Subject: Hull-cleaning robot for yacht marinas

Hello,

We fit out marinas with service equipment, and one of our customers wants to clean members' yachts while they stay in their berths. We need an underwater hull-cleaning robot that crawls over the hull, scrubs off slime and weed, and keeps what it removes, because the harbour allows no discharge. An operator steers it from the quay and must see the hull ahead and behind. We expect to take 50 a year.

The hulls are glass fibre, flat and curved, and the robot must also work upside down under them. It should clean a strip at least 250 mm wide at 0.15 m/s or more, hold on in a current of 1 knot, and work in sea water to 4 m, sealed to IP68. If it comes off the hull, it must float, but only just.

Our quay box is already in service. It supplies 30 V DC and no more than 450 W, through a 10 mm cable that also carries a serial pair and video. The crew will haul the robot out by this cable, so allow a 300 N pull. They will carry it by its two sides, and either side must take 200 N. It has to fit a locker space of 600 x 480 x 370 mm and weigh no more than 25 kg.

It should hold at least a litre of debris and be emptied without tools. Whatever scrubs the hull must be changed on the quay without opening anything watertight.

This is a premium product: reliability comes before price, but the price still has to suit a marina. You build machines in small series, and we know your limits: money for two moulds at most, and one fitter with hand tools to assemble each robot.

Regards,
Marina Equipment Purchasing

---

**What 1 knot and an upside-down hull ask for**

At 0.51 m/s the drag on a front of 0.43 x 0.33 m is about ½ x 1025 x 0.51² x 0.142 = 19 N, with a drag coefficient of 1. Wet slime may give a friction of only 0.3, so the wheels need at least 65 N pressing them on. I aim for about twice that. Glass fibre rules out magnets.

The other load cases are 0.04 MPa of water at 4 m, a 300 N pull on the cable and 200 N on either side.

**How it holds on, drives and scrubs**

| Question | Taken | Alternative | Why the alternative loses |
|---|---|---|---|
| Holding on | Spinning discs that suck themselves to the hull | A 150 mm propeller pushing 133 N | 255 W in theory, about 510 W at half efficiency; the supply gives 450 W |
| Scrubbing | Two 150 mm discs | One 300 mm disc | Climbing round a bilge of 1 m radius, its front and rear edges stand 11 mm off, against 3 mm |
| Driving | One motor a side, belted to two wheels | A motor at each wheel | Four motor shafts to seal instead of two |
| Dry housing | Printed nylon on a milled floor | Moulded housing | Body and top would use up both moulds |

The dry room lies ahead of a bulkhead. Behind it is a flooded filter chamber.

**Discs that pull the robot down**

Each brush slides 16 mm on its spindle, half of it beyond the wheels' plane, so it follows a curved hull. Suction draws the brush out, and a 2.9 N/mm spring pulls the robot after it. On a flat hull the spring is 22.8 mm short of its free length: 66 N each, 133 N for both.

At 850 rpm, water turning fully with a 134 mm plate would give π x 1025 x 89² x 0.067⁴ / 4 = 129 N. To reach 66 N it must turn at 0.72 of the disc's speed, so the tufts are set close. This is the least certain figure in the design.

One motor drives both spindles through a single link gear, so both turn the same way. Their 1.7 N m tries to turn the robot. The tyres hold about 36 N x 0.19 m = 6.8 N m.

The discs leave a seam of about 3 mm between them. A 252 mm roller ahead covers it. Its arm tilts from 10° above to 60° below its rest position. A torsion spring wound to 3.1 N m presses it on with about 20 N and lets it ride over bumps.

**What each axis needs and gets**

| Axis | Needs | Rated |
|---|---|---|
| Traction, each side | 10 N x 0.103 m = 1.0 N m, plus brush drag | 12 N m, 18 rpm; the wheels slip first |
| Both discs | To be measured | 1.7 N m, 850 rpm |
| Arm | Up to 22 x 210 N mm = 4.6 N m against its spring, with the arm pushed right back | 8 N m |
| Roller | 20 N x 0.5 x 0.045 m = 0.45 N m | 0.8 N m, 250 rpm |
| Turbine | To be measured | 0.3 N m, 3000 rpm |

The current limits are 6 A for the discs, 3.6 turbine, 2.7 traction, 1.2 roller and 0.85 tilt; the lamps take 0.4 and the converter 0.15. That makes 14.9 A, or 447 W.

The belt runs in a groove between each wheel's two treads, then passes under an idler, with its back 7 mm off the hull. The side plate's edge is at 10 mm, so a ridge meets the belt first.

**Keeping debris in and the sea out**

A turbine draws water up two intakes, past rubber flaps and through a bag. The flaps should spring shut when the flow stops; upside down, that is to be tested. Bag and flaps sit on a latched drawer.

The front wall is 2.5 mm thick between ribs with 27 mm gaps. At 4 m its skin sees 0.04 x 27² / (2 x 2.5²) = 2.3 MPa. The side walls' ribs carry more: about 0.04 x 51 x 113² / 8 / 170 = 19 MPa, against some 45 MPa for dry printed PA12; creep when wet is to be worked out before release. O-ring cords seal floor and top.

Each spindle seal sits in a holder screwed in from below, so it can be replaced with the hull closed.

**Pieces, and how 50 a year are made**

| Pieces | Material | Process and what it asks |
|---|---|---|
| Floor, partition, arms, motor cups | Aluminium 6061 | Milled or turned; seats and seal faces in few set-ups |
| Side plates | Aluminium 6061, 6 mm | Laser-cut; axle holes reamed |
| Body, top, drawer | PA12 | Printed; pores sealed, seal faces milled |
| Carriers, covers, corner blocks | PA12 | Printed; no tooling |
| Wheels, 200 a year | ASA | Injection moulded; 1° draft, 0.6° on the belt teeth |
| Treads, 400 a year | EPDM | Moulded |
| Spindles, shafts, axles | Stainless 316 | Turned; spindles ground, chromed under the seal |
| Spindle gears, guide rings, bushes | Acetal | Turned; gears hobbed |
| Box hoods | Aluminium 5052, 1.5 mm | Laser-cut and bent |
| Frame tubes | Stainless 316, 15 x 1 | Sawn; legs bent |
| Floats | Closed-cell foam | Cut from sheet |

Wheels and treads take the two moulds. Motors, bearings, seals, belts, brushes, cameras, lamps and sealed connectors are bought.

**The cable under pull**

A ribbed clamp behind the gland bites 0.7 mm into the jacket and takes the pull. A loop with 30 mm of slack keeps it off the connector.

Inside, leads share a plug type only where their pins match. The traction leads have loops that let their motors' cups come right out.

**One fitter's order of work**

1. Spindles, gears and partition go onto the floor, then the seals from below.
2. Body, tilt drive and board follow, then the top with its turbine.
3. Arms, roller, side plates, wheels and belts go on. Eccentric jockeys tension the belts.
4. The last leads are plugged through a hatch. The hull is tested under vacuum at a port in the floor; 0.4 bar loads the walls like 4 m of water.
5. Disc brushes, filter, float boxes and frame finish it. Foam on the flanks is cut down to trim each robot in a tank.

**Check against the brief**

- Size: met. About 525 long over the cable's bend guard, 430 wide, 332 high over screw heads, or 342 with the arm right down.
- Mass: rated at 22.4 kg, the estimate from adding up the pieces. It is under 25 kg; to be weighed.
- Just floats: about 22.1 litres x 1.025 = 22.65 kg of sea water, some 2.5 N more than the robot's estimated weight. To be trimmed in the tank, and tried there with a full bag, as heavy debris could use up those 2.5 N. Trimming only takes foam away, so a robot 0.3 kg over the estimate would sink: room for more foam must be found first.
- Strip and speed: met on a flat hull, about 297 mm and 0.19 m/s at rated speed; the strip on a curved hull is to be tested.
- Holding at 1 knot: to be tested. Upside down the roller takes 13 N of the 133 N, so the wheels grip with 120 x 0.3 = 36 N against 19 N, the roller's rubbing of 13 x 0.5 = 6.5 N and the cable's own drag, which must be worked out for its length in the water. All of it rests on the discs' suction.
- 4 m and IP68: to be tested. So is corrosion in the sea, against which each side plate carries an anode.
- Supply: 447 W by the nominal current limits, with only 0.1 A to spare, so their tolerances are to be tested. The controller slows the discs near 15 A.
- 300 N on the cable: to be pull-tested, with the printed carrier under the clamp and the frame that holds it. The robot's estimated weight is 220 N, which leaves 80 N for trapped water and little for a snatch. So each side plate rises to an 18 mm eye between the float boxes. Once the cable has brought the robot to the surface, the crew hooks a two-legged rope into both eyes with a pole, and hauls by that. Four times the wet robot's 300 N, all on one eye and straight across its plate, gives 1200 x 32 / 217 = 177 MPa, below the 240 MPa or so at which 6061 yields. The rope isn't in the model yet; it is to come with the robot, each leg rated to lift 50 kg. Hooking it in from the quay is to be tried. The brief has the crew haul by the cable, so the buyer has yet to agree to the rope.
- 200 N on a side: the rail sees 200 x 415 / 4 / 144 = 144 MPa, below the 205 MPa or so at which 316 yields. The printed corner blocks are to be tested.
- Debris: room and emptying met, about 1.4 litres behind a latch; how much of the dirt it catches is to be tested. The ban on discharge isn't met yet: the 100 micron mesh lets finer dirt through, so we need the harbour's limit, and a mesh to suit it.
- Brush change: met. One screw for each disc and six for the roller, with no sealed joint opened.
- View: met with the arm down, by a 150° camera and two lamps at each end. With the arm up, the roller hides the hull just ahead, so the controller lowers the arm before it drives forward. Both pictures go up the cable; whether the quay box takes two is a question for the buyer.
- Two moulds: met.
- Hand tools: missed in part. Bearings, axles, idler pins and clinch nuts need a press, and the threaded inserts are melted in. So axles, idler pins, clinch nuts and inserts come already fitted by the makers of their plates and printed pieces, at some cost, and the fitter drives the bearings home with a hammer and a fitting tube.
- Price: not costed; that is to be done for 50 a year before release.

Turning both discs the same way needs only one link gear but leaves a steady pull to one side, which rises to 3.5 N m at peak torque. The printed housing needs no tooling, but its tightness depends on careful sealing of the pores.

design.py (build123d, millimetres) builds the pieces and their assembly, and ends with product, the parts list, where each made piece names the folder of its shop programs. Its other words: bodies: what moves as one, the first standing still; joins: how the copies of a body hold; joints: a tree, each at 0 in the pose drawn; stops: copies that meet at the end of a range; couples: gears, screws, belts and cables; rolls: how it runs on the floor; springs: their two ends; cables: drawn only; order: each copy with the way it comes from, and how far; show: about six seconds of the product at work; along: threaded on before the wire is fixed; limbs: a latch, tab or flap that bends as part of its piece; yearly: how many are made in a year; spec: the ratings, loads, sizes and flows of such a product; drives: what moves each axis; tools: tool points with their payload. Part 1 of 5:

FILE: design.py
"""A tethered crawler that scrubs boat hulls afloat.

x runs across, the roller end is -y, and z points away from the hull that it stands on.
The hull's housings and the float boxes share this datum; all other pieces have their own.
"""
from math import acos, atan2, cos, degrees, dist, pi, radians, sin, sqrt, tan

from build123d import *


SIDES = (-1, 1)  # the robot's right and left
UP, DOWN, FORE, AFT, RIGHT, LEFT = (0, 0, 1), (0, 0, -1), (0, -1, 0), (0, 1, 0), (-1, 0, 0), (1, 0, 0)
PITCH = {3: 0.5, 4: 0.7, 5: 0.8, 6: 1.0, 8: 1.0, 12: 1.5, 16: 1.5, 20: 1.5, 24: 1.5}  # gland threads from M8 up
CLEAR = {3: 3.4, 4: 4.5, 5: 5.5, 6: 6.6}  # ISO 273, medium
SINK = {3: 6.8, 4: 9, 5: 11.3, 6: 13.5}  # countersinks for ISO 10642
INSERT_L = {4: 8, 5: 10}
PILOT = 2.8  # for 3.5 tapping screws
LEAD = 0.5  # lead-in chamfer
END_PLAY, ARM_PLAY, ROLLER_PLAY = 0.2, 0.6, 0.8  # the long polyamide pieces swell in water
DRAFT, TOOTH_DRAFT = 1, 0.6  # degrees, on the moulded wheels
GLAND_PLAY = 0.3
GRIP = 0.012  # the seats of bearings and pins are so much under size
CLINCH_HOLE = 5.4  # for a self-clinching nut M4
DOWEL_D, DOWEL_L, DOWEL_DEPTH, DOWEL_PASS = 4, 12, 7.5, 4.2  # ISO 2338, half in each piece; printed pieces take it with play
DOWEL_SLOT = (5.5, 4.02)  # length and width: between metal pieces, the second dowel of a pair lies in a milled slot
AXLE_TAP_L, PIN_TAP_L, STUB_TAP_L, CAN_TAP_L, POST_TAP_L, DEFLECTOR_TAP_L, PLATE_TAP_L = 14, 12, 10, 9, 9.5, 7.5, 12  # blind threads

# Side plates
PLATE_X, PLATE_T, PLATE_R, PLATE_TOP = 159, 6, 93, 268
PLATE_OUT = PLATE_X + PLATE_T
PLATE_EDGE = [(-189, 147), (-179, 205), (-177, 228), (-151, 230), (-122, 260), (156, 253), (186, 216), (197, 126)]
PLATE_WINDOWS = [  # behind the wheels and the drive cover
    *[[(s * 22, 80), (s * 80, 80), (s * 80, 124), (s * 98, 134), (s * 98, 184), (s * 62, 176), (s * 22, 130)] for s in SIDES],
    *[[(s * 112, 134), (s * 134, 120), (s * 134, 96), (s * 180, 120), (s * 164, 166), (s * 112, 186)] for s in SIDES[1:]],
    [(-112, 134), (-128, 128), (-156, 168), (-112, 186)],
    *[[(s * 36, 222), (s * 68, 214), (s * 68, 254), (s * 36, 256)] for s in SIDES],
]
SIDE_FLOAT, SIDE_FLOAT_T = [(12, 92), (90, 92), (90, 120), (125, 120), (125, 192), (12, 192)], 22  # two layers a side, cut down to trim each robot
ANODE_AT, ANODE_D, ANODE_T = (150, 62), 40, 10
LIFT_LUG, LIFT_EYE, LIFT_EYE_D = [(-34, 245), (34, 245), (16, 298), (-16, 298)], (0, 279), 18  # for the hauling rope's hook, clear of drive cover and rail

# Wheels
WHEEL_D, WHEEL_W, FACE_D, AXLE_Y = 206, 49, 184, 107
AXLE_Z = WHEEL_D / 2
BUSH_BORE, BUSH_D, BUSH_L, BUSH_FLANGE_D, BUSH_FLANGE_T = 16, 18, 17, 24, 1  # polymer flange bush
WHEEL_X = PLATE_OUT + END_PLAY + BUSH_FLANGE_T
HUB_D, HUB_L, RIM_T, SPOKES, SPOKE_W = 26, 44, 3.2, 6, 24
FACE_T, WHEEL_FILLET = 3.6, 2  # the face's wall, and the round inside where it meets rim and hub
PANEL_R0, PANEL_R1, FLUTE_R, FLUTE_L, FLUTE_W, RELIEF_H = 34, 77, 57, 40, 7, 1.4
TREAD_W, LUGS, LUG_GAP, LUG_H = 17, 54, 2.5, 2
AXLE_L = PLATE_T + HUB_L + 2 * (BUSH_FLANGE_T + END_PLAY)
AXLE_BORE, AXLE_BORE_L = 10, 30
CAP_T, WHEEL_CAP_D, DISC_CAP_D, SMALL_CAP_D = 3.5, 35, 26, 19
FOAM_T, FOAM_HOLE, WHEEL_FOAM_Z, WHEEL_FOAM_T = 25, 10, 5, 15  # two layers in each wheel
WHEEL_FOAM_D, WHEEL_NOTCH_D = FACE_D - 2 * RIM_T - 0.8, 8  # a notch over each rib lets the cells behind the foam flood and drain

# Belt drive, T5 to DIN 7721, which may be bent either way round rollers of 30 mm
BELT_PITCH, BELT_W, BELT_BACK, BELT_TOOTH, BELT_CORD, BELT_ROOT, BELT_TIP = 5, 12, 1, 1.2, 0.425, 2.65, 1.78
GAP_W, GAP_H, GAP_FLANK = 3.32, 1.95, 25  # the gaps of wheel and pulley, in which the teeth stand clear of the floor
WHEEL_TEETH, PULLEY_TEETH, PULLEY_W, PULLEY_SCREW_Z = 120, 30, 17, (4.5, 12.5)
WHEEL_BELT_R = WHEEL_TEETH * BELT_PITCH / (2 * pi) - BELT_CORD
PULLEY_R = PULLEY_TEETH * BELT_PITCH / (2 * pi) - BELT_CORD
BELT_X = WHEEL_X + WHEEL_W / 2
DRIVE_Z = 234
JOCKEY_D, JOCKEY_Y, JOCKEY_Z, JOCKEY_THROW = 32, 47, 208, 3  # for a belt of 223 teeth
JOCKEY_BORE, JOCKEY_COLLAR_D, JOCKEY_FLATS, JOCKEY_FLATS_L, JOCKEY_WASHER_T = 16, 22, 19, 10, 2
IDLER_D, PIN_D = 38, 10
IDLER_Z = AXLE_Z - WHEEL_BELT_R + BELT_TOOTH + IDLER_D / 2
PIN_COLLAR_L = BELT_X - BELT_W / 2 - END_PLAY - PLATE_OUT
PIN_L = PIN_COLLAR_L + BELT_W + 2 * END_PLAY
GUARD_H, GUARD_PEG_Z = 42, 26
COVER_H, COVER_WALL, COVER_SEAT = 43, 2.5, 34
COVER_SCREWS = [(-87, 229), (87, 229), (0, 189)]
GUIDE_D, GUIDE_L, GUIDE_Y, GUIDE_Z, GUIDE_PIN_D, GUIDE_PIN_L, GUIDE_RECESS_D = 22, 25, -108, 30, 8, 20, 14
GUIDE_THREAD_L = 11  # ISO 7379, M6

# Floor and dry hull
FLOOR_Z, FLOOR_T, FLOOR_X, FLOOR_Y, FLOOR_R, FLOOR_SKIN = 60, 12, 137, 148, 7, 3.5
FLOOR_TOP = FLOOR_Z + FLOOR_T
EAR_Y0, EAR_Y1 = -105, 126  # where the floor reaches the side plates
STRIP_W, STRIP_T = 18, 8
HULL_X, HULL_Y, WALL, HULL_R = 112, 134, 4, 12
ROOM_X, ROOM_Y = HULL_X - WALL, HULL_Y - WALL
BULKHEAD_Y = 40  # dry ahead of it, flooded behind
FLANGE_T, FLANGE_X, JOINT_Z = 12, 126, 209
CROWN_Z, CROWN_R = 267, 850
RIB_T, RIBS, RIB_PITCH, RIB_Y, TOP_RIB_PITCH = 3, 8, 30, 145, 31
RIB_X = [(k - (RIBS - 1) / 2) * RIB_PITCH for k in range(RIBS)]
SIDE_RIB_Y = (-38, 8)  # on the dry room only
CORD_D, CORD_GROOVE_W, CORD_GROOVE_H, CORD_LAND = 3, 4, 2.3, 4
SEAL_WALL, SKIN, RIBBED_WALL = 7.5, 2, 2.5
BOLT_EDGE, NUT_POCKET, NUT_COLLAR_D, NUT_COLLAR_H = 6.5, 1.5, 12.5, 3
BOLT_X, BOLT_Y = FLOOR_X - BOLT_EDGE, FLOOR_Y - BOLT_EDGE
STRIP_SCREW_X = [-BOLT_X, *[k * RIB_PITCH for k in range(-3, 4)], BOLT_X]
STRIP_SCREWS = [(x, s * BOLT_Y) for s in SIDES for x in STRIP_SCREW_X]
FLOOR_SCREWS = [(s * BOLT_X, y) for s in SIDES for y in (-62, -15, 36, 85)]
BROW_SCREWS = [((k - 2.5) * TOP_RIB_PITCH, -BOLT_Y) for k in range(6)]
BULKHEAD_SCREWS, LUG_D = [(s * 30, BULKHEAD_Y + 12) for s in SIDES], 11  # outside the seal, reached through the duct
KEEL_SCREWS = [(s * x, BULKHEAD_Y + 12) for s in SIDES for x in (30, 103)]  # from below, they hold the floor's joint shut along the bulkhead
FLOOR_DOWELS, JOINT_DOWELS, PLATE_DOWEL_Y = [(s * BOLT_X, -120) for s in SIDES], [(s * 75, BULKHEAD_Y + 12) for s in SIDES], (-70, 82)
BRACE_D, BRACE_Z, HAUNCH_Z, SHELF_D, SHELF_T, GUSSET_X = 14, 122, 91, 18, 5, (60, 88)  # the bulkhead's ribs, foot, shelf and gussets, on its dry side
TOP_SCREWS = [*BROW_SCREWS, *[(s * 119.5, y) for s in SIDES for y in (-108, -46, 46, 105)], *BULKHEAD_SCREWS]
PLATE_SCREW_Y, PLATE_SCREW_Z = (-92, -48, 52, 112), FLOOR_Z + FLOOR_T / 2
PLATE_DOWELS = [(y, PLATE_SCREW_Z) for y in PLATE_DOWEL_Y]
SHOULDER_X, SHOULDER_Y0, SHOULDER_Y1 = 153, -60, 90
TIE_Y, TIE_Z, POST_SCREW = 78, 246, (-128, 238)
TEST_PORT, TEST_HEAD_D, TEST_HEAD_T = (98, -119), 14, 3  # the flush plug in a front corner of the floor
TEST_THREAD, TEST_PLUG_L, TEST_RING_SEAT = 8, 8, (12.2, 1.15)  # M8 x 1; diameter and depth of the seat of an O-ring 8 x 1.5
TAIL_X, TAIL_Y, TAIL_SCREWS = 142, 150, [(106, 112), (106, 126)]

# Water path
INTAKE_X, INTAKE_Y, INTAKE_L, INTAKE_W = 70, 62, 48, 16
TRAY_Z, TRAY_T, TRAY_X, TRAY_Y0, TRAY_Y1 = 96, 3, 101, 47, 128
FLAP_T, FLAP_PEG_Y, FLAP_PEG_X, FLAP_ROOT = 2, 22, 18, 14
BAG_H, BAG_T, HEM_H, HEM_T, DRAWCORD_D, TRAY_PLAY = 92, 0.8, 8, 1.5, 2, 0.6
DOOR_Y, DOOR_HEAD_Y, KEEPER_Y, KEEPER_Z = 176, 149, 153, 264
KEEPER_FACE = [(KEEPER_Y, KEEPER_Z), (KEEPER_Y - 2.6, KEEPER_Z - 5)]  # undercut, so that a pull goes through the latch's pin
DOOR_KNEE_Z, COLLAR_H, TRAY_LEAD, RUNNER_FLARE = 225, 14, 5, 7.5
HANDLE_Y, HANDLE_Z, HANDLE_D = 192, 106, 10  # level with the runners, so that a pull doesn't cock the drawer
FLOOD_D, FLOOD_Y, FLOOD_Z = 5, (64, 124), (77, 90)  # the hollow under the filter chamber floods and drains by the lower holes, and vents by the upper ones
DUCT_X, DECK_Z = 40, 238
OUTLET_X, OUTLET_Y0, OUTLET_Y1, OUTLET_T = 52, -46, 134, 5
OUTLET_D, OUTLET_BASE_D, OUTLET_BORE, OUTLET_Z, VANES = 70, 79, 64, 310, 16
OUTLET_SCREWS = [(s * x, y) for s in SIDES for x, y in ((47, -28), (47, 28), (34, 100))]
LATCH_Z, LATCH_SCREW_Y, LATCH_PIN, LATCH_LIFT, FIN_X = 268, (98, 108), (125, 6), 25, 11
EYE_X, EYE_Y, EYE_Z = 32, 69, 272.5  # for the rear leads
IMPELLER_H, BLADES, BLADE_TWIST, TIP_GAP = 19, 5, -60, 1.5  # left-handed: turning anticlockwise it lifts the water
BLADE_W, BLADE_NOSE = 5, 0.5  # a blade's level section, and how far its blunt edges stand beyond that section's middle

# Motors and their cups: 42 mm face with pilot 25 and 4 x M4 on 35, 36 mm face with pilot 22 and 4 x M3 on 28
SHAFT_D, SHAFT_FLAT, SHAFT_L = 8, 3.2, 30  # ordered this long, to reach through a seal
MOTOR_D, MOTOR_PILOT, MOTOR_PCD = 42, 25, 35
SMALL_D, SMALL_PILOT, SMALL_PCD = 36, 22, 28
TRACTION_L, DISC_MOTOR_L, TURBINE_L, ROLLER_MOTOR_L = 115, 140, 120, 88
CUP_D, CUP_BORE, CUP_SPIGOT_D, CUP_SPIGOT_L, CUP_FLANGE_D, CUP_FLANGE_T, CUP_PCD = 48, 42.6, 50, 12, 72, 6, 63
TRACTION_FACE, TURBINE_FACE, CUP_FLAT, CUP_PASS = 14, 20, 28, 52
NOSE_T, NOSE_BORE, CUP_RING_D, CUP_RING_Z = 10, 12, 47, -6.5
SEAL_D, SEAL_T = 16, 5  # DIN 3760, 8 x 16 x 5
RING_GROOVE_W, RING_GAP = 2.8, 0.2  # for O-rings of 2 mm cord
CUP_SCREWS = [(a * CUP_PCD / sqrt(8), b * CUP_PCD / sqrt(8)) for a in SIDES for b in SIDES]
MOTOR_SCREWS = [(a * MOTOR_PCD / sqrt(8), b * MOTOR_PCD / sqrt(8)) for a in SIDES for b in SIDES]
SMALL_SCREWS = [(a * SMALL_PCD / sqrt(8), b * SMALL_PCD / sqrt(8)) for a in SIDES for b in SIDES]

# Disc brushes
DISC_X, DISC_PLATE_D, DISC_PLATE_T, BRISTLE_L = 75, 134, 10, 26
SPINDLE_AT = [(s * DISC_X, 0) for s in SIDES]
DISC_TUFTS = [(38, 36, 0), (44, 42, 4), (50, 48, 8), (56, 54, 13), (62, 60, 19)]  # radius, count, flare; set close, they carry the water round
FINGER_PCD, FINGER_D, FINGER_L, FINGER_PASS = 42, 8, 35, 8.3
FINGERS, RING_SCREWS = [(0, -s * FINGER_PCD / 2) for s in SIDES], [(s * FINGER_PCD / 2, 0) for s in SIDES]
SLEEVE_Z, SLEEVE_D, SLEEVE_L, SLEEVE_BORE, SLEEVE_DEPTH = 51, 25, 70, 18, 65
SLEEVE_FLATS, DRIVER_PLAY, DRIVER_RECESS_D, DRIVER_RECESS_H = 22, 0.06, 31, 3  # the driver sits on two flats, and its retaining ring in a recess
RETAINER_D, RETAINER_T, RETAINER_GROOVE_D, RETAINER_GROOVE_W = 28.5, 1.2, 23.9, 1.3  # spiral ring, in a groove to DIN 471
GEAR_KEY_W, GEAR_KEY_L, GEAR_KEY_Z, GEAR_KEY_SUNK = 4, 20, 87, 2  # DIN 6885, 4 x 4, sunk by half in the hollow sleeve
JOURNAL_D, SEAL_LAND_D, LAND_RAMP = SLEEVE_D + 0.008, 28, 1.5  # k5; the land carries the lip, and the lower bearing stands on its end
DRIVER_D, DRIVER_T, RING_T, RING_L, BRUSH_FLANGE_T, BRUSH_BOSS_D = 56, 7, 3, 15, 4, 20
SLIDE_D, SLIDE_L, SLIDE_HEAD_D, SLIDE_HEAD_T, SLIDE_STOP_D = 10, 67, 17, 6, 12.5
SLIDE_FLATS, SLIDE_FLATS_L, SLIDE_SLOT_L, DISC_TRAVEL = 8, 7, 15, 16
SPRING_D, SPRING_WIRE, SPRING_COILS, SPRING_FREE = 17, 1.8, 9, 57  # 2.9 N/mm: 44 N drawn in, 66 N on a flat hull, 90 N right out
RING_Z = SLEEVE_Z - RING_T
DISC_Z = RING_Z - BRUSH_FLANGE_T - DISC_PLATE_T
SLIDE_Z, SPRING_Z = RING_Z - SLIDE_FLATS_L, SLEEVE_Z + RING_L
SPRING_L = SLIDE_Z + SLIDE_L - SPRING_Z
BEARING_D, BEARING_T, SPINDLE_SEAL_D, SPINDLE_SEAL_T, BEARING_LIP_D = 37, 7, 35, 4, 32  # 6805 with clearance C3, as both rings are tight, and DIN 3760, 28 x 35 x 4
HOLDER_D, HOLDER_T, HOLDER_PLAY, HOLDER_BORE, HOLDER_PCD, HOLDER_TAP_L = 64, 5.5, 0.1, 29, 54, 5.3  # the seal's holder, sunk in the floor from below
HOLDER_RING_D, HOLDER_GROOVE = 40, (39.4, 43.8, 1.15)  # inside, outside and depth, for an O-ring 40 x 1.5
HOLDER_TOP = FLOOR_TOP - BEARING_T - 1
HOLDER_Z = HOLDER_TOP - HOLDER_T
HOLDER_SCREWS = [(a * HOLDER_PCD / sqrt(8), b * HOLDER_PCD / sqrt(8)) for a in SIDES for b in SIDES]
BEARING_SCREWS = [(s * (DISC_X + k * 16), k * 16) for s in SIDES for k in SIDES]  # their washers lap the upper bearings' outer rings
DEFLECTOR_SCREWS = [(-16, -62), (16, -62)]
SKIRT_T, SKIRT_Y0, SKIRT_Y1, SKIRT_Z, SKIRT_GAP = 5, -92, 126, 24, 2
SKIRT_SCREW_Y, REAR_SKIRT_SCREWS = (-70, 60, 112), [(x, 114) for x in (-80, 0, 80)]

# Gears
MODULE, BACKLASH, GEAR_W = 1.5, 0.15, 12
PINION_TEETH, SPINDLE_TEETH, LINK_TEETH, TILT_PINION_TEETH, TILT_TEETH = 20, 36, 66, 18, 40
PINION_W, PINION_L, PINION_HUB_D, PINION_SCREW_Z = 14, 24, 20, 19
GEAR_Z, GEAR_HUB_D, GEAR_SHOULDER_D, LINK_W = FLOOR_TOP + 4, 40, 28.6, 10
GEAR_KEYWAY_W, GEAR_KEYWAY_TO = GEAR_KEY_W + 0.04, SLEEVE_D / 2 - GEAR_KEY_SUNK + GEAR_KEY_W + END_PLAY  # D10, so that the gear slides on
LINK_Y = -sqrt((MODULE * (SPINDLE_TEETH + LINK_TEETH) / 2) ** 2 - DISC_X**2)
PINION_AT = (-DISC_X, -MODULE * (PINION_TEETH + SPINDLE_TEETH) / 2)
LINK_BEARING, LINK_GRIP = (10, 26, 8), 0.025  # 6000 with clearance C4, in a seat P7 that stays tight when the gear is warm
LINK_BEARING_Z, WASHER_T = GEAR_Z + 3, 1.6
LINK_HOLE_D, LINK_HOLES = 22, [(30 * cos(k * pi / 3), 30 * sin(k * pi / 3)) for k in range(6)]
PARTITION_Z, PARTITION_T, PARTITION_X, PARTITION_Y0, PARTITION_Y1 = 101, 8, 100, -68, 35
PARTITION_TOP = PARTITION_Z + PARTITION_T
RETAINER_GROOVES = [(z, z + RETAINER_GROOVE_W) for z in (DRIVER_RECESS_H - RETAINER_GROOVE_W, PARTITION_TOP - SLEEVE_Z)]  # along the sleeve: under the driver, and over the upper bearing
PARTITION_WINDOW = (0, -17, 84, 66)
POSTS = [(s * x, y) for s in SIDES for x, y in ((48, -60), (46, 27))]
POST_D, SPIGOT_D, SPIGOT_L = 12, 8, 2

# Roller and its arms
PIVOT_Y, PIVOT_Z, PIVOT_D, PIVOT_PLAY, PIVOT_END_D = -95, 118, 16, 0.1, 14
ARM_L, ARM_ANGLE, ARM_X, ARM_T, ARM_ROOT_R, ARM_TIP_R, ARM_RIM, ARM_WEB = 165, 30, 139, 12, 26, 32, 5, 6
ARM_RAISE, ARM_TOUCH, ARM_LOWER = 10, 56, 60  # degrees from the place drawn: top, on a flat hull, and on one that falls away
ARM_FLOAT = ARM_RAISE + ARM_LOWER  # the hull can push the arm back through all of it, against the spring
ARM_HOLE_D, ARM_HOLE_ALONG, ARM_HOLE_DOWN = 10, 105, 15
STOP_D, STOP_L = 16, 19.5
ARM_WAY = (0, -cos(radians(ARM_ANGLE)), sin(radians(ARM_ANGLE)))
KEY_W, KEY_L, KEY_FLOOR, KEYWAY_TO = 5, 11, 4, 9.3  # DIN 6885, 5 x 5
GLAND_BUSH_D, GLAND_BUSH_X, GLAND_BUSH_RING_D, PIVOT_SEAL_D, GLAND_BUSH_RING_Z = 30, 136, 27, 24, -14  # seal DIN 3760, 16 x 24 x 5
PIVOT_LAND_L, PIVOT_RELIEF_D = 6, 17  # a short land beside the seal lets the bush lean with the wall under water
ROLLER_D, SHELL_D, CORE_D, CORE_BORE, CORE_X0, CORE_L = 90, 62, 54, 48, -130, 252
CORE_LIP_Z, CORE_HUB_Z = -1.5, 20  # along the core: its lip at the idle end, and the end of the bush's seat
TUFT_RINGS, TUFT_ROWS, TUFT_STEP, SEAM_W = 35, 13, 13, 3  # on each half shell; the step in degrees
SHELL_SCREW_RINGS, SHELL_SEAT, CORE_BOSS_R = (2, 17, 31), 31.5, 21.5  # a screw stands in place of a tuft
ARM_SEAT, ARM_PCD, ARM_RING_D = 1, 48, 38
ARM_GROOVE = (37.4, 41.8, 1.15)  # inside, outside and depth, for an O-ring 38 x 1.5
CAN_FLANGE_D, CAN_FLANGE_T, STUB_FLANGE_T = 58, 15, 7
BAR_ALONG, BAR_UP, BAR_W, BAR_T, BAR_PITCH = 104, 25, 20, 3, 41  # the cross bar, measured from the pivot along and across the arm
BAR_BLOCK_L, BAR_BLOCK_SCREW, BAR_TAP_L, WIPER_REACH = 19, 14.5, 7, 20
BAR_SCREWS = [((k - 2.5) * BAR_PITCH, 0) for k in range(6)]
BAR_END_SCREWS = [(s * (ARM_X - BAR_BLOCK_L / 2), 0) for s in SIDES]
HEX_AF, HEX_L, HEX_GAP = 17, 16, 2  # the roller's hub
CLIP_SCREW, CLIP_REACH, CLIP_D = (32, -6), 8, 5.5  # for the roller's lead
CAN_D, CAN_BORE, CAN_DEPTH, CAN_GLAND_Z, CAN_BUSH_L = 44, 37, 108, 8, 16
CAN_X = ARM_X + ARM_SEAT
CAN_BUSH_X = CAN_X - CAN_FLANGE_T - ROLLER_PLAY
TILT_Z = PIVOT_Z + MODULE * (TILT_PINION_TEETH + TILT_TEETH) / 2
BRACKET_X, BRACKET_T, BRACKET_W, BRACKET_H, BRACKET_Y0, BRACKET_Y1 = 64, 5, 23, 58, -56, -22
BRACKET_SCREWS = [(BRACKET_X + BRACKET_W / 2, y) for y in (-46, -29)]
BRACKET_DOWELS = [(82.5, -50.5), (68.5, -26.5)]
CHEEK_X, CHEEK_T, CHEEK_TAP_L, TILT_BEARING = BRACKET_X + BRACKET_W, 6, 8, (12, 21, 5)  # 6801
CHEEK_SCREWS, CHEEK_DOWELS = [(-37.5, z) for z in (131, 149)], [(-37.5, z) for z in (160, 120)]
CHEEK_EDGE = [(BRACKET_Y1, 112), (BRACKET_Y1, 167), (-70, 167), (-86, 176), (-104, 176), (-110, 168), (-110, 148), (-59, 112)]
WORM_PILOT, WORM_SCREWS = 14, [(y, z) for y in (-9, 33) for z in (-14, 14)]  # worm gear motor 5840, 4 x M4 on 28 x 42
TILT_GEAR_X, TILT_GEAR_L, TILT_PIN_D, TILT_HUB_D, DOG_H = 73, 28, 4, 28, 6
TILT_PIN_Z = TILT_GEAR_L - DOG_H + TILT_PIN_D / 2 + END_PLAY
TILT_FLAT_FROM, TILT_HUB_L, TILT_SHAFT_L = 4, 4, 27
HOME_R, HOME_ANGLE, MAGNET_D, MAGNET_T = 22, 55, 4, 3  # the switch finds the magnet with the arm at the top
HOME_AT = (PIVOT_Y + HOME_R * cos(radians(HOME_ANGLE)), PIVOT_Z + HOME_R * sin(radians(HOME_ANGLE)))
COIL_R, COIL_WIRE, COIL_TURNS, COIL_PITCH, COIL_PRELOAD = 16, 3.5, 12, 4, 140  # 22 N mm a degree, wound up to 3.1 N m
COIL_LEG, COIL_PIN_AT, COIL_TURN, COIL_GAP = 15, 11, 60, 0.5
COIL_L = COIL_TURNS * COIL_PITCH + COIL_WIRE
COLLAR_D, COLLAR_T, COLLAR_HUB_L, MANDREL_D = 54, 6, 10, 26
COLLAR_X = TILT_GEAR_X - COIL_L - 2 * COIL_GAP  # the face that the spring lies against
COLLAR_PIN_Z = -COLLAR_T - COLLAR_HUB_L / 2

# Top frame and float boxes
TUBE_D, TUBE_WALL, TUBE_BEND = 15, 1, 30
BOX_X, END_T, SHEET_T, BOX_TOP = 162, 2, 1.5, 330
EDGE_BREAK = 0.3  # on the hoods, which are handled
BLOCK_W, BLOCK_L, BLOCK_R, BLOCK_SOCKET, BLOCK_SCREW, BLOCK_SEAT = 23, 50, 9.5, 14, 35, 20
RAIL_X, RAIL_Z = BOX_X + END_T + 10.5, 321
LEG_Y = (-213, 202)
LEG_BOLTS = [(-166, 215), (172, 218)]
LEG_ANGLES, LEG_TAIL = (90, 50), 9
LEG_PLUG_D, SADDLE_D, SADDLE_H = 12.7, 14, 5
FRONT_EDGE, FRONT_RUNS = (-222, 288), [(20, 90, 20.5), (108, 60, 28.5), (38, 0, 0)]  # flat, then bend and inside radius
REAR_EDGE, REAR_RUNS = (212, 295), [(13, 90, 20.5), (24, 32, 12), (32, 58, 12), (10, 0, 0)]
FRONT_KEEL = [(-50, 272), (-140, 272), (-178, 290), (-220.5, 290)]
REAR_KEEL = [(127, 286), (158, 286), (168, 277), (210.5, 296)]
FRONT_END = [(-222, 330), (-222, 278), (-204, 278), (-190, 298), (-116, 269), (-44, 270), (-72, 330)]
REAR_END = [(212, 330), (212, 260), (190, 260), (118, 271), (118, 330)]
FRONT_FLOAT = [(-207, 293), (-177, 293), (-139, 275), (-55, 275), (-55, 290), (-66, 309), (-77, 322), (-91, 327), (-97, 327), (-97, 319), (-109, 319), (-109, 327), (-199, 327), (-207, 325)]
REAR_FLOAT = [(197, 293), (169, 280.5), (160, 289), (130, 289), (130, 306), (160, 325), (167, 327), (172, 327), (172, 319), (184, 319), (184, 327), (190, 327), (197, 325)]
END_SCREWS, END_PEGS = [(-122, 292), (139, 297)], [(-196, 306), (186, 304)]
HOOD_SCREW_X, HOOD_SCREW_Z = (-137, -44, 44, 137), (298, 302)
LID_SCREW_X, LID_SCREW_Y, LID_BOSS_Z = 155, (-103, 178), 320  # in the top corners of each hood
DRAIN_X, DRAIN_Z, DRAIN_D = 151, 292, 3
APRON = [(BOX_X, 289), (BOX_X, 278), (68, 278), (61, 280.5), (20, 280.5), (16, 278), (10, 278), (10, 282)]  # half of it, under the rear box and over the latch
LATCH_GUARD, LATCH_GUARD_Y = [(16, 287), (43, 287), (43, 273), (35, 259), (16, 259)], 157  # one of the two cheeks behind the apron
TAB_Y, TAB_W, TAB_R, TAB_RELIEF = (-118, 134), 18, 2, 2  # a tab of each end plate is bent out over the rail
TAB_Z, TAB_REACH = RAIL_Z + TUBE_D / 2 + END_PLAY, RAIL_X + 1 - BOX_X - END_T
BLOCK_SEAM = (0.8, 0.4)  # width and depth of the seam round a corner block, whose halves are printed as one
SLOTS, SLOT_PITCH, SLOT_Y, SLOT_L, SLOT_W, NOSE_SLOT_W = 10, 32.5, -170.5, 35, 2, 2.5
NOTCH_W, NOTCH_Z, NOSE_RUNOUT = 48, 293, 0.5  # the nose's slots and notch run so far past its bend
BAY_X, BAY_WALL, SLICES, LAMP_X = 56, 3, 4, 39
BAY_LIP_Z, CORED_LIP_Z = (290, 304), 312  # the carriers' walls that the hoods lean over end flat, on a land of 1.5 mm or more
OPTICS = [(0, 24), (-LAMP_X, 20), (LAMP_X, 20)]  # x and thread of the camera and the lamps
OPTIC_SEAT, TETHER_WALL, CAMERA_D, CAMERA_SINK = 8, 4, 40, 5  # the rear camera is sunk, so that the drawer passes under its dome
MOUNT_AT, MOUNT_FORE, MOUNT_AFT, MOUNT_T = (-166, 274), 39, 31, 6  # the black plate that carries the front camera and lamps
RING_NUTS = {12: (17, 5), 16: (22, 5), 20: (26, 5), 24: (30, 5)}  # across flats and height, for sockets, gland, lamps and cameras
TETHER_D, TETHER_Y, TETHER_Z, TETHER_BEND, TETHER_RISE = 10, -208, 310, 160, 24
CLAMP_Y, CLAMP_L, CLAMP_W, CLAMP_H, CLAMP_SCREW_X = -187, 20, 34, 9, 11  # the tether's anchor, behind its gland
CLAMP_RIBS, CLAMP_RIB_D, CLAMP_RIB_W = (-6, 0, 6), 8.6, 2.5  # they bite 0.7 into the jacket
CLAMP_SCREWS = [(s * CLAMP_SCREW_X, 0) for s in SIDES]
BIGHT_R, BIGHT_OUT, BIGHT_BACK = 30, 80, 72  # the slack between clamp and plug: its radius, and the angles at which it leaves and returns
OPTIC_STEM, OPTIC_PORT_D, OPTIC_PORT_L, OPTIC_PLUG = 13, 8, 6, (10, 15, 7)  # an M8 socket in the back of each lamp and camera; its plug's outlet: height, reach, diameter
OPTIC_TURNS = (45, 180, 90)  # the way that each plug's lead leaves, from the right side toward the middle of the robot

# Service hatch under the front box, and the sealed sockets
PAD, PAD_Z, PAD_T, HATCH_T = (-98, 98, -128, -48), 266, 12, 3
HATCH_RIM, HATCH_EDGE, HATCH_CORD_LAND, HATCH_CORD_D, HATCH_GROOVE_H = 14, 4.5, 3, 2, 1.5
HATCH_Z, HATCH_X = PAD_Z + HATCH_T, PAD[1] - HATCH_EDGE
HATCH_SCREWS = [*[(k * HATCH_X / 2, y) for y in (PAD[2] + HATCH_EDGE, PAD[3] - HATCH_EDGE) for k in range(-2, 3)], *[(s * HATCH_X, (PAD[2] + PAD[3]) / 2) for s in SIDES]]
PORTS = {"front camera": (-44, -101), "front lamps": (44, -101), "rear camera": (-44, -79), "rear lamps": (44, -79)}
TETHER_PORT, SIDE_PORT, SIDE_PORT_X = (0, -80), (-80, 183), HULL_X + 1
PORT_STEM, PORT_FLANGE_T, PORT_H, PORT_GROOVE_H = 10, 3, 11, 1.15
WET_PLUGS = {12: (18, 16, 10), 16: (36, 28, 16)}  # by thread: the height, reach and diameter of the cable's outlet
LEAD_D, LEAD_BEND, PROBE_H = 3.5, 12, 6
FLOOR_PROBE, ROOF_PROBE = (-90, -84, FLOOR_Z + FLOOR_SKIN), (69, -30, 262)  # where leak water gathers: on its wheels, and wheels-up under a boat

# Control board
BOARD_AT, BOARD_W, BOARD_L, BOARD_T, BOARD_R = (0, -88, 204), 210, 76, 1.6, 3
BOARD_NOTCH = (-52, 23)  # round the disc motor
BOARD_SCREWS = [(-101, -33), (101, -33), (-101, 14), (101, 14), (0, -33), (0, 24)]
POWER_PINS = {"Supply": (2, 5, 1.8), "Motor": (4, 3.96, 1.7)}  # count, pitch and hole
PLUGS = {  # width, depth and height of the socket, and the height with its plug in
    "Supply": (10.2, 5.2, 10, 20), "Motor": (15.8, 8.5, 10.9, 16.5),
    "Seven-way": (19.9, 5.75, 7, 10), "Six-way": (17.4, 5.75, 7, 10), "Three-way": (9.9, 5.75, 7, 10), "Two-way": (7.4, 5.75, 7, 10),  # JST XH, for loads
    "Small six-way": (13.9, 4.5, 6, 8), "Small three-way": (7.9, 4.5, 6, 8), "Small two-way": (5.9, 4.5, 6, 8),  # JST PH, for signals
}
SOCKETS = {  # leads share a kind of plug only where their pins are alike
    "supply": ("Supply", 33, 3), "discs": ("Motor", -42, 21), "turbine": ("Motor", 13, 21),
    "signals": ("Small six-way", -27.5, -2), "right traction": ("Six-way", -21, 21), "left traction": ("Six-way", 34, 21), "tilt": ("Seven-way", 48, 31),
    "roller": ("Motor", 92, 31), "home": ("Small three-way", 76, 31), "floor leak": ("Small two-way", -90, 4), "roof leak": ("Small two-way", 69, 20),
    "front camera": ("Three-way", -44, 11), "front lamps": ("Two-way", 46, 11), "rear camera": ("Three-way", -44, -15), "rear lamps": ("Two-way", 46, -15),
}

# Features and places

def facing(point, way, x_dir=None):
    """A place whose z axis points along way."""
    return Location(Plane(origin=point, x_dir=x_dir, z_dir=way))


def outward(s, x, y, z):
    """A place on side s, with z pointing away from the robot and y up."""
    return facing((s * x, y, z), (s, 0, 0), (0, s, 0))


def on(z, points, way=UP):
    """Places at the height z."""
    return [facing((x, y, z), way, (1, 0, 0)) for x, y in points]


def ring_of(d, count, start=0):
    return [(d / 2 * cos(radians(start + 360 * k / count)), d / 2 * sin(radians(start + 360 * k / count))) for k in range(count)]


def block(x0, x1, y0, y1, z0, z1, mode=Mode.ADD):
    with Locations(((x0 + x1) / 2, (y0 + y1) / 2, (z0 + z1) / 2)):
        Box(abs(x1 - x0), abs(y1 - y0), abs(z1 - z0), mode=mode)


def bosses(places, d, depth, mode=Mode.ADD):
    """Round bosses that reach from each place down its z axis."""
    with Locations(*places):
        Cylinder(d / 2, depth, align=(Align.CENTER, Align.CENTER, Align.MAX), mode=mode)


def holes(places, d, depth):
    bosses(places, d, depth, Mode.SUBTRACT)


def core(m):
    """The hole that a tap opens to a thread."""
    return round(m - PITCH[m], 2)


def tapped(places, m, depth):
    """Blind threads, with the core hole 1.5 pitches deeper."""
    holes(places, m, depth)
    holes(places, core(m), depth + 1.5 * PITCH[m])


def dowelled(places, d=DOWEL_D - GRIP):
    """Blind holes for dowels, tight unless d says otherwise."""
    holes(places, d, DOWEL_DEPTH)


def dowel_slot(pair, z=0):
    """The slot for the second dowel of a pair. It points at the first, so that their distance needn't be held closely."""
    (x0, y0), (x1, y1) = pair
    with BuildSketch(Plane.XY.offset(z)) as sketch:
        with Locations((x1, y1)):
            SlotOverall(*DOWEL_SLOT, rotation=degrees(atan2(y1 - y0, x1 - x0)))
    return sketch.sketch


def countersunk(places, m, depth):
    holes(places, CLEAR[m], depth)
    with Locations(*places):
        Cone(CLEAR[m] / 2, SINK[m] / 2, (SINK[m] - CLEAR[m]) / 2, align=(Align.CENTER, Align.CENTER, Align.MAX), mode=Mode.SUBTRACT)


def outline(points, plane=Plane.XY, r=0):
    """A polygon on a plane, its corners rounded by r."""
    area = sum(a[0] * b[1] - b[0] * a[1] for a, b in zip(points, [*points[1:], points[0]]))
    with BuildSketch(plane) as sketch:
        Polygon(*(points if area > 0 else points[::-1]), align=None)
        if r:
            fillet(sketch.vertices(), r)
    return sketch.sketch


def panel(x0, x1, y0, y1, z, r):
    """A level rectangle with round corners."""
    return outline([(x0, y0), (x1, y0), (x1, y1), (x0, y1)], Plane.XY.offset(z), r)


def turned(*profile, mode=Mode.ADD):
    """Revolves a profile of (diameter, z) points about the z axis."""
    revolve(outline([(d / 2, z) for d, z in profile], Plane.XZ), Axis.Z, mode=mode)


def crown_z(y):
    return CROWN_Z - CROWN_R + sqrt(CROWN_R**2 - y**2)


def vault(x0, x1, y0, y1, z, rise=0, r=0):
    """A block from z up to the hull's crown, or to rise above it; r rounds the edges along the crown."""
    with BuildPart() as part:
        with BuildSketch(Plane.YZ.offset(x0)):
            with Locations(((y0 + y1) / 2, z)):
                Rectangle(y1 - y0, CROWN_Z, align=(Align.CENTER, Align.MIN))
            with Locations((0, CROWN_Z - CROWN_R)):
                Circle(CROWN_R + rise, mode=Mode.INTERSECT)
        extrude(amount=x1 - x0)
        if r:
            fillet(part.edges().filter_by(GeomType.CIRCLE), r)
    return part.part


def flatted(d, flat, z):
    """The section of a shaft with a flat toward +x."""
    with BuildSketch(Plane.XY.offset(z)) as sketch:
        Circle(d / 2)
        with Locations((flat, 0)):
            Rectangle(d, d, align=(Align.MIN, Align.CENTER), mode=Mode.SUBTRACT)
    return sketch.sketch


def hexagon(across_flats, z=0):
    with BuildSketch(Plane.XY.offset(z)) as sketch:
        RegularPolygon(across_flats / 2, 6, major_radius=False)
    return sketch.sketch


def belt_gap():
    """A tooth gap of a T5 pulley, whose rim lies at x = 0."""
    floor, mouth = [(x, GAP_W / 2 + x * tan(radians(GAP_FLANK))) for x in (-GAP_H, LEAD)]
    return [(floor[0], -floor[1]), (mouth[0], -mouth[1]), mouth, floor]


def belt_gaps(r, teeth, z):
    with BuildSketch(Plane.XY.offset(z)) as sketch:
        with PolarLocations(r, teeth):
            Polygon(*belt_gap(), align=None)
    return sketch.sketch


def spur(teeth, z):
    """A spur gear's outline: involute flanks of 20 degrees, a tooth on +x."""
    pitch = MODULE * teeth / 2
    base, root, tip = pitch * cos(radians(20)), pitch - 1.25 * MODULE, pitch + MODULE

    def flank(r, hand, centre):
        roll = acos(min(base / r, 1))
        half = (pi * MODULE / 2 - BACKLASH) / (2 * pitch) + tan(radians(20)) - radians(20) - tan(roll) + roll
        return r * cos(centre + hand * half), r * sin(centre + hand * half)

    start = max(base, root)
    radii = (start, (2 * start + tip) / 3, tip)
    with BuildSketch(Plane.XY.offset(z)) as sketch:
        with BuildLine():
            for k in range(teeth):
                centre = 2 * pi * k / teeth
                for hand in SIDES:
                    ThreePointArc(*[flank(r, hand, centre) for r in radii])
                    if root < start:
                        Line(flank(root, hand, centre), flank(start, hand, centre))
                Line(flank(tip, -1, centre), flank(tip, 1, centre))
                Line(flank(root, 1, centre), flank(root, -1, centre + 2 * pi / teeth))
        make_face()
    return sketch.sketch


def meshed(centre, teeth, mate, mate_teeth, mate_turn):
    """How far a gear is turned when it meshes with its mate."""
    line = degrees(atan2(centre[1] - mate[1], centre[0] - mate[0]))
    return line + 180 + 180 / teeth - (mate_turn - line) * mate_teeth / teeth


def folded(edge, runs, inset):
    """The lines and arcs of a float hood in y and z, inset under its outer face."""
    hand = 1 if edge[0] < 0 else -1
    here, heading, path = Vector(edge[0] + hand * inset, edge[1]), Vector(0, 1), []
    for flat, angle, radius in runs:
        path.append((here, here + heading * flat))
        here = path[-1][-1]
        if angle:
            arm = heading.rotate(Axis.Z, hand * 90) * (radius + SHEET_T - inset)
            path.append(tuple(here - arm + arm.rotate(Axis.Z, -hand * angle * k / 2) for k in range(3)))
            here, heading = path[-1][-1], heading.rotate(Axis.Z, -hand * angle)
    return path


def eased(runs, more=2):
    """The same folds with larger radii, which stand clear inside the first."""
    cuts = [more * tan(radians(angle / 2)) for flat, angle, radius in runs]
    return [(flat - cut - before, angle, radius + more) for (flat, angle, radius), cut, before in zip(runs, cuts, [0, *cuts])]


def closed(path, plane):
    """A face inside a chain of lines (two points) and arcs (three)."""
    with BuildSketch(plane) as sketch:
        with BuildLine():
            for piece, following in zip(path, [*path[1:], path[0]]):
                Line(*piece) if len(piece) == 2 else ThreePointArc(*piece)
                if (Vector(piece[-1]) - Vector(following[0])).length > 1e-6:
                    Line(piece[-1], following[0])
        make_face()
    return sketch.sketch


def belt_path(lift):
    """The arcs of the belt round both wheels, under the jockeys and over the pulley, lift above its tooth roots."""
    wheel, jockey = WHEEL_BELT_R + lift, -(JOCKEY_D / 2 + BELT_BACK - lift)
    rounds = [(AXLE_Y, AXLE_Z, wheel), (JOCKEY_Y, JOCKEY_Z, jockey), (0, DRIVE_Z, PULLEY_R + lift), (-JOCKEY_Y, JOCKEY_Z, jockey), (-AXLE_Y, AXLE_Z, wheel)]
    normals = [atan2(b[1] - a[1], b[0] - a[0]) - acos((a[2] - b[2]) / dist(a[:2], b[:2])) for a, b in zip(rounds, [*rounds[1:], rounds[0]])]
    path = []
    for k, (y, z, r) in enumerate(rounds):
        wrap = (normals[k] - normals[k - 1]) % (2 * pi) - (2 * pi if r < 0 else 0)
        path.append(tuple((y + r * cos(normals[k - 1] + wrap * n / 2), z + r * sin(normals[k - 1] + wrap * n / 2)) for n in range(3)))
    return path


def optic_place(end, x):
    """The seat of a camera or lamp, with z looking out and y aft: on the front carrier's plate, or in the middle of the rear one's sloping underside."""
    (y0, z0), (y1, z1) = (FRONT_KEEL[1:3], REAR_KEEL[2:4])[end]
    seat = (MOUNT_AT, ((y0 + y1) / 2, (z0 + z1) / 2))[end]
    return facing((x, *seat), (0, (z1 - z0) * (1 if end else -1), -abs(y1 - y0)), (-1, 0, 0)) * Pos(0, 0, -CAMERA_SINK if end and not x else 0)


def arm_stop(along, turn, side):
    """y and z of a stop that an arm's upper (side = 1) or lower (-1) edge meets after this turn."""
    lean, angle = (ARM_TIP_R - ARM_ROOT_R) / ARM_L, radians(ARM_ANGLE - turn)
    across = side * (ARM_ROOT_R + lean * along + STOP_D / 2) / sqrt(1 - lean**2)
    return PIVOT_Y - along * cos(angle) + across * sin(angle), PIVOT_Z + along * sin(angle) + across * cos(angle)


ARM_STOPS = [arm_stop(80, -ARM_RAISE, 1), arm_stop(45, ARM_LOWER, -1)]


def leg_sizes(end):
    """The upright and the slanting straight of a leg: 0 is the front, 1 the rear."""
    angle, reach = radians(LEG_ANGLES[end]), abs(LEG_Y[end] - LEG_BOLTS[end][0])
    slant = (reach - TUBE_BEND * (1 - cos(angle))) / sin(angle)
    upright = RAIL_Z - BLOCK_SOCKET - LEG_BOLTS[end][1] - TUBE_BEND * sin(angle) - slant * cos(angle)
    return upright, slant + LEG_TAIL


def block_screws(end):
    """y and z of a corner block's two screws."""
    return [(LEG_Y[end] + (BLOCK_SCREW, -BLOCK_SCREW)[end], RAIL_Z), (LEG_Y[end], RAIL_Z - BLOCK_SCREW)]


# The hull

FLOOR_POCKETS = [
    (-104, 86, -126, -74), (66, 104, -108, -74), (-104, -58, -70, -35), (58, 104, -70, -35), (-36, 36, -52, -26), (-36, 36, -4, 36), (-104, 104, 78, 106), (-22, 22, 52, 74),
    *[(s * 119, s * x, y0, y1) for s in SIDES for x, y0, y1 in ((143, -55, -22), (155, -8, 29), (143, 43, 78), (143, 92, 122))],
]


def floor_outline():
    half = [(FLOOR_X, -FLOOR_Y), (FLOOR_X, EAR_Y0), (PLATE_X, EAR_Y0), (PLATE_X, EAR_Y1), (FLOOR_X, EAR_Y1), (FLOOR_X, FLOOR_Y)]
    return outline([*half, *[(-x, y) for x, y in half[::-1]]], Plane.XY.offset(FLOOR_Z), FLOOR_R)


def floor_dowels():
    """Two for the body, and two for each side plate."""
    return [*on(FLOOR_TOP, FLOOR_DOWELS), *[outward(s, PLATE_X, y, z) for s in SIDES for y, z in PLATE_DOWELS]]


def holder_screws():
    return [(centre + x, y) for centre, _ in SPINDLE_AT for x, y in HOLDER_SCREWS]

def make_floor():
    spindles = on(FLOOR_TOP, SPINDLE_AT)
    with BuildPart() as floor:
        extrude(floor_outline(), FLOOR_T)
        for s in SIDES:
            block(-PLATE_X, PLATE_X, s * (FLOOR_Y - STRIP_W), s * FLOOR_Y, FLOOR_Z, FLOOR_Z + STRIP_T, Mode.SUBTRACT)
            extrude(intake(s, FLOOR_Z), FLOOR_T, mode=Mode.SUBTRACT)
        for pocket in FLOOR_POCKETS:
            extrude(panel(*pocket, FLOOR_Z + FLOOR_SKIN, FLOOR_R), FLOOR_T, mode=Mode.SUBTRACT)
        holes(spindles, BEARING_D - GRIP, BEARING_T)
        holes(spindles, BEARING_LIP_D, FLOOR_T)
        holes(on(HOLDER_TOP, SPINDLE_AT), HOLDER_D, HOLDER_T)
        tapped(on(HOLDER_TOP, holder_screws(), DOWN), 3, HOLDER_TAP_L)
        # Port for the vacuum test, and drain
        port = on(FLOOR_Z, [TEST_PORT], DOWN)
        holes(port, TEST_HEAD_D + 2 * LEAD, TEST_HEAD_T)
        holes(port, TEST_RING_SEAT[0], TEST_HEAD_T + TEST_RING_SEAT[1])
        holes(port, TEST_THREAD, FLOOR_T)
        holes(on(FLOOR_TOP, [*POSTS, (0, LINK_Y)]), SPIGOT_D, SPIGOT_L + END_PLAY)
        tapped(on(FLOOR_TOP, [*POSTS, (0, LINK_Y)]), 4, POST_TAP_L)
        holes(on(FLOOR_TOP, STRIP_SCREWS), CLEAR[5], FLOOR_T)
        holes(on(FLOOR_TOP, FLOOR_SCREWS), 5, FLOOR_T)
        holes(on(FLOOR_TOP, KEEL_SCREWS), CLEAR[4], FLOOR_T)
        dowelled(floor_dowels())
        holes(on(FLOOR_TOP, REAR_SKIRT_SCREWS), 4, FLOOR_T)
        tapped(on(FLOOR_Z, DEFLECTOR_SCREWS, DOWN), 4, DEFLECTOR_TAP_L)
        tapped([outward(s, PLATE_X, y, PLATE_SCREW_Z) for s in SIDES for y in PLATE_SCREW_Y], 5, PLATE_TAP_L)
    return floor.part


def intake(s, z, rim=0):
    with BuildSketch(Plane.XY.offset(z)) as sketch:
        with Locations((s * INTAKE_X, INTAKE_Y)):
            SlotOverall(INTAKE_L + 2 * rim, INTAKE_W + 2 * rim)
    return sketch.sketch


def make_edge_strip():
    with BuildPart() as strip:
        extrude(panel(-FLOOR_X, FLOOR_X, -BOLT_EDGE, STRIP_W - BOLT_EDGE - 0.3, 0, 6), STRIP_T)
        holes(on(STRIP_T, [(x, 0) for x in STRIP_SCREW_X]), CLEAR[5], STRIP_T)
    return strip.part


def cord_groove(line, z, width, depth):
    """A groove that rises from z; line gives its outline at a height, grown sideways."""
    with BuildPart() as groove:
        extrude(line(z, width / 2), depth)
        extrude(line(z, -width / 2), depth, mode=Mode.SUBTRACT)
    return groove.part


def hull_seal(z, grow=0):
    return dry_room(z, CORD_LAND + grow)


def hatch_opening(z, grow=0):
    x0, x1, y0, y1 = PAD
    inset = HATCH_RIM - grow
    return panel(x0 + inset, x1 - inset, y0 + inset, y1 - inset, z, 6 + grow)


def hatch_seal(z, grow=0):
    return hatch_opening(z, HATCH_CORD_LAND + grow)


def joint_flange(z, brow):
    """The flange between body and top; its front corners give way to the posts."""
    with BuildPart() as flange:
        extrude(panel(-HULL_X + 2, HULL_X - 2, -brow, 0, z, 4), FLANGE_T)
        extrude(panel(-HULL_X - 4, HULL_X + 4, -HULL_Y - 4, 0, z, HULL_R + 4), FLANGE_T)
        extrude(panel(-FLANGE_X, FLANGE_X, -118, HULL_Y, z, 6), FLANGE_T)
    return flange.part


def dry_room(z, grow=0):
    """The outline of the dry room, grown sideways."""
    return panel(-ROOM_X - grow, ROOM_X + grow, -ROOM_Y - grow, BULKHEAD_Y + grow, z, HULL_R - WALL + grow)


def bulkhead_lugs(z):
    """Their screws hold the joint shut across the bulkhead, and their dowels keep it from shifting"""
    for x, y in (*BULKHEAD_SCREWS, *JOINT_DOWELS):
        block(x - LUG_D / 2, x + LUG_D / 2, BULKHEAD_Y + WALL, y, z - FLANGE_T, z)
    bosses(on(z, [*BULKHEAD_SCREWS, *JOINT_DOWELS]), LUG_D, FLANGE_T)


def make_body():
    seat, chamber, cored = FLOOR_TOP + FLANGE_T, BULKHEAD_Y + WALL, FLANGE_T - SKIN
    pivots = [outward(s, GLAND_BUSH_X, PIVOT_Y, PIVOT_Z) for s in SIDES]
    ledges = [(x + BOARD_AT[0], y + BOARD_AT[1]) for x, y in BOARD_SCREWS]
    with BuildPart() as body:
        extrude(panel(-HULL_X, HULL_X, -HULL_Y, 0, FLOOR_TOP, HULL_R), JOINT_Z - FLOOR_TOP)
        block(-HULL_X, HULL_X, -HULL_R, HULL_Y, FLOOR_TOP, JOINT_Z)
        extrude(panel(-FLOOR_X, FLOOR_X, -FLOOR_Y, FLOOR_Y, FLOOR_TOP, FLOOR_R), FLANGE_T)
        add(joint_flange(JOINT_Z - FLANGE_T, FLOOR_Y - 1))
        # Ribs against the water's pressure
        with Locations(*[(x, -RIB_Y, seat) for x in RIB_X]):
            Box(RIB_T, RIB_Y - ROOM_Y + 6, JOINT_Z - seat - 1, align=(Align.CENTER, Align.MIN, Align.MIN))
        with Locations(*[(0, y, seat) for y in SIDE_RIB_Y]):
            Box(2 * FLANGE_X - 6, RIB_T, JOINT_Z - seat - 1, align=(Align.CENTER, Align.CENTER, Align.MIN))
        bosses(pivots, GLAND_BUSH_D + 8, GLAND_BUSH_X - ROOM_X)
        bosses([outward(1, SIDE_PORT_X, *SIDE_PORT)], 22, WALL)
        # Dry room, with ledges for the board
        extrude(dry_room(FLOOR_TOP), JOINT_Z, mode=Mode.SUBTRACT)
        for x, y in ledges:
            side = (x > 0) - (x < 0)
            block(x - 4 + 4 * min(side, 0), x + 4 + 4 * max(side, 0), y - 4, y + 4, BOARD_AT[2] - 10, BOARD_AT[2])
        block(-2, 2, -ROOM_Y, ledges[-1][1], BOARD_AT[2] - 16, BOARD_AT[2] - 3)
        holes(on(BOARD_AT[2], ledges), 2.3, 10)
        for y0, y1, z in ((RIBBED_WALL - HULL_Y, -ROOM_Y, seat + 4), (chamber - RIBBED_WALL, BULKHEAD_Y, BRACE_Z)):  # thinner between close ribs
            block(RIB_X[0] + 4, RIB_X[-1] - 4, y0, y1, z, BOARD_AT[2] - 16, Mode.SUBTRACT)
        block(RIBBED_WALL - HULL_X, HULL_X - RIBBED_WALL, SIDE_RIB_Y[0], BULKHEAD_Y - WALL - 2, seat + 4, BOARD_AT[2] - 10, Mode.SUBTRACT)
        # The bulkhead bears the sea's pressure by a thick foot, ribs and a shelf under the joint
        shelf = JOINT_Z - FLANGE_T
        block(-ROOM_X, ROOM_X, BULKHEAD_Y - WALL, BULKHEAD_Y, HAUNCH_Z, BRACE_Z)
        block(-ROOM_X, ROOM_X, BULKHEAD_Y - SHELF_D, BULKHEAD_Y, shelf - SHELF_T, shelf)
        for x in RIB_X[1:-1]:
            brace = [(BULKHEAD_Y + 2, PARTITION_TOP + 3), (BULKHEAD_Y - WALL, PARTITION_TOP + 3), (BULKHEAD_Y - BRACE_D, BRACE_Z), (BULKHEAD_Y - BRACE_D, shelf), (BULKHEAD_Y + 2, JOINT_Z - 3)]
            extrude(outline(brace, Plane.YZ.offset(x)), RIB_T / 2, both=True)
        # Filter chamber, open at the back, with runners that hold the drawer down and flare toward it
        block(-ROOM_X - 1, ROOM_X + 1, chamber, HULL_Y, TRAY_Z, JOINT_Z - FLANGE_T, Mode.SUBTRACT)
        block(SKIN - HULL_X, HULL_X - SKIN, chamber + WALL, HULL_Y - WALL, TRAY_Z + 14, JOINT_Z - FLANGE_T, Mode.SUBTRACT)
        block(-ROOM_X, ROOM_X, BULKHEAD_Y + SEAL_WALL, HULL_Y, TRAY_Z, JOINT_Z, Mode.SUBTRACT)
        for s in SIDES:
            low, mouth = TRAY_Z + TRAY_T + TRAY_PLAY, HULL_Y - 1
            runner = [(chamber, low), (mouth - 18, low), (mouth, low + RUNNER_FLARE), (mouth, low + RUNNER_FLARE + 2), (mouth - 18, low + 2), (chamber, low + 2)]
            extrude(outline(runner, Plane.YZ.offset(s * (ROOM_X - 4))), 5, dir=(s, 0, 0))
        bulkhead_lugs(JOINT_Z)
        # The flanges and the chamber's deck are hollowed from the joint faces
        with BuildPart(mode=Mode.SUBTRACT):
            extrude(panel(SKIN - FLOOR_X, FLOOR_X - SKIN, SKIN - FLOOR_Y, FLOOR_Y - SKIN, FLOOR_TOP, 4), cored)
            block(-HULL_X, HULL_X, 0, HULL_Y, FLOOR_TOP, seat, Mode.SUBTRACT)
            block(SKIN - HULL_X, HULL_X - SKIN, chamber, HULL_Y - SKIN, FLOOR_TOP, TRAY_Z - SKIN)
            extrude(dry_room(FLOOR_TOP, SEAL_WALL), 6, mode=Mode.SUBTRACT)
            extrude(dry_room(FLOOR_TOP, WALL + 0.5), FLANGE_T, mode=Mode.SUBTRACT)
            bosses(on(seat, [*STRIP_SCREWS, *FLOOR_SCREWS, *FLOOR_DOWELS]), 11, FLANGE_T, Mode.SUBTRACT)
            bosses(on(TRAY_Z, KEEL_SCREWS), LUG_D, TRAY_Z - FLOOR_TOP, Mode.SUBTRACT)
            for s in SIDES:
                extrude(intake(s, FLOOR_TOP, SKIN), TRAY_Z - FLOOR_TOP, mode=Mode.SUBTRACT)
        holes([outward(s, HULL_X, y, z) for s in SIDES for y in FLOOD_Y for z in FLOOD_Z], FLOOD_D, SKIN)
        with BuildPart(mode=Mode.SUBTRACT):
            extrude(panel(-HULL_X + 14, HULL_X - 14, SKIN + 1 - FLOOR_Y, -ROOM_Y, JOINT_Z, 2), -cored)
            for s in SIDES:
                extrude(panel(s * HULL_X, s * (FLANGE_X - SKIN), -102, ROOM_Y, JOINT_Z, 2), -cored)
            extrude(dry_room(JOINT_Z, SEAL_WALL), -6, mode=Mode.SUBTRACT)
            extrude(dry_room(JOINT_Z, WALL + 0.5), -cored, mode=Mode.SUBTRACT)
            bosses(on(JOINT_Z, TOP_SCREWS), 10.5, cored, Mode.SUBTRACT)
        # A rib from joint face to joint face holds each pivot boss square against the water's pressure
        foot, head = FLOOR_X - SKIN, FLANGE_X - SKIN
        rib = [(HULL_X, FLOOR_TOP), (foot, FLOOR_TOP), (foot, PIVOT_Z), (head, PIVOT_Z + GLAND_BUSH_D), (head, JOINT_Z), (HULL_X, JOINT_Z)]
        for s in SIDES:
            extrude(outline([(s * x, z) for x, z in rib], Plane.XZ.offset(-PIVOT_Y)), WALL / 2, both=True)
            extrude(intake(s, FLOOR_TOP), TRAY_Z - FLOOR_TOP, mode=Mode.SUBTRACT)
        for z in (FLOOR_TOP, JOINT_Z - CORD_GROOVE_H):
            add(cord_groove(hull_seal, z, CORD_GROOVE_W, CORD_GROOVE_H), mode=Mode.SUBTRACT)
        bosses(on(seat + NUT_COLLAR_H, STRIP_SCREWS), NUT_COLLAR_D, NUT_COLLAR_H + 1)
        holes(on(seat, [*STRIP_SCREWS, *FLOOR_SCREWS]), CLEAR[5], FLANGE_T)
        with BuildSketch(Plane.XY.offset(seat + NUT_COLLAR_H)):
            with Locations(*STRIP_SCREWS):
                RegularPolygon(4.25, 6, major_radius=False)  # keeps a nut from turning
        extrude(amount=-NUT_COLLAR_H - NUT_POCKET, mode=Mode.SUBTRACT)
        holes(on(JOINT_Z, TOP_SCREWS), 5, FLANGE_T)
        holes(on(FLOOR_TOP, KEEL_SCREWS, DOWN), 5, INSERT_L[4] + 1)
        dowelled(on(FLOOR_TOP, FLOOR_DOWELS, DOWN), DOWEL_PASS)
        dowelled(on(JOINT_Z, JOINT_DOWELS), DOWEL_D - 0.1)
        holes(pivots, GLAND_BUSH_D, GLAND_BUSH_X - ROOM_X)
        with Locations(*pivots):
            Cone(GLAND_BUSH_D / 2, GLAND_BUSH_D / 2 + 1, 2, align=(Align.CENTER, Align.CENTER, Align.MAX), mode=Mode.SUBTRACT)  # lead-in for the O-ring
        holes([outward(1, SIDE_PORT_X, *SIDE_PORT)], 12 + GLAND_PLAY, SIDE_PORT_X - ROOM_X)
    return body.part


def cup_places():
    """Where the motor cups enter the top: right and left traction, then the turbine."""
    return [*[outward(s, PLATE_X, 0, DRIVE_Z) for s in SIDES], Location((0, 0, DECK_Z))]


def tie_places():
    """The inserts that the side plates are tied to: at the front behind the posts, at the rear in the shoulders."""
    return [outward(s, x, y, TIE_Z) for s in SIDES for x, y in ((HULL_X, -TIE_Y), (PLATE_X, TIE_Y))]
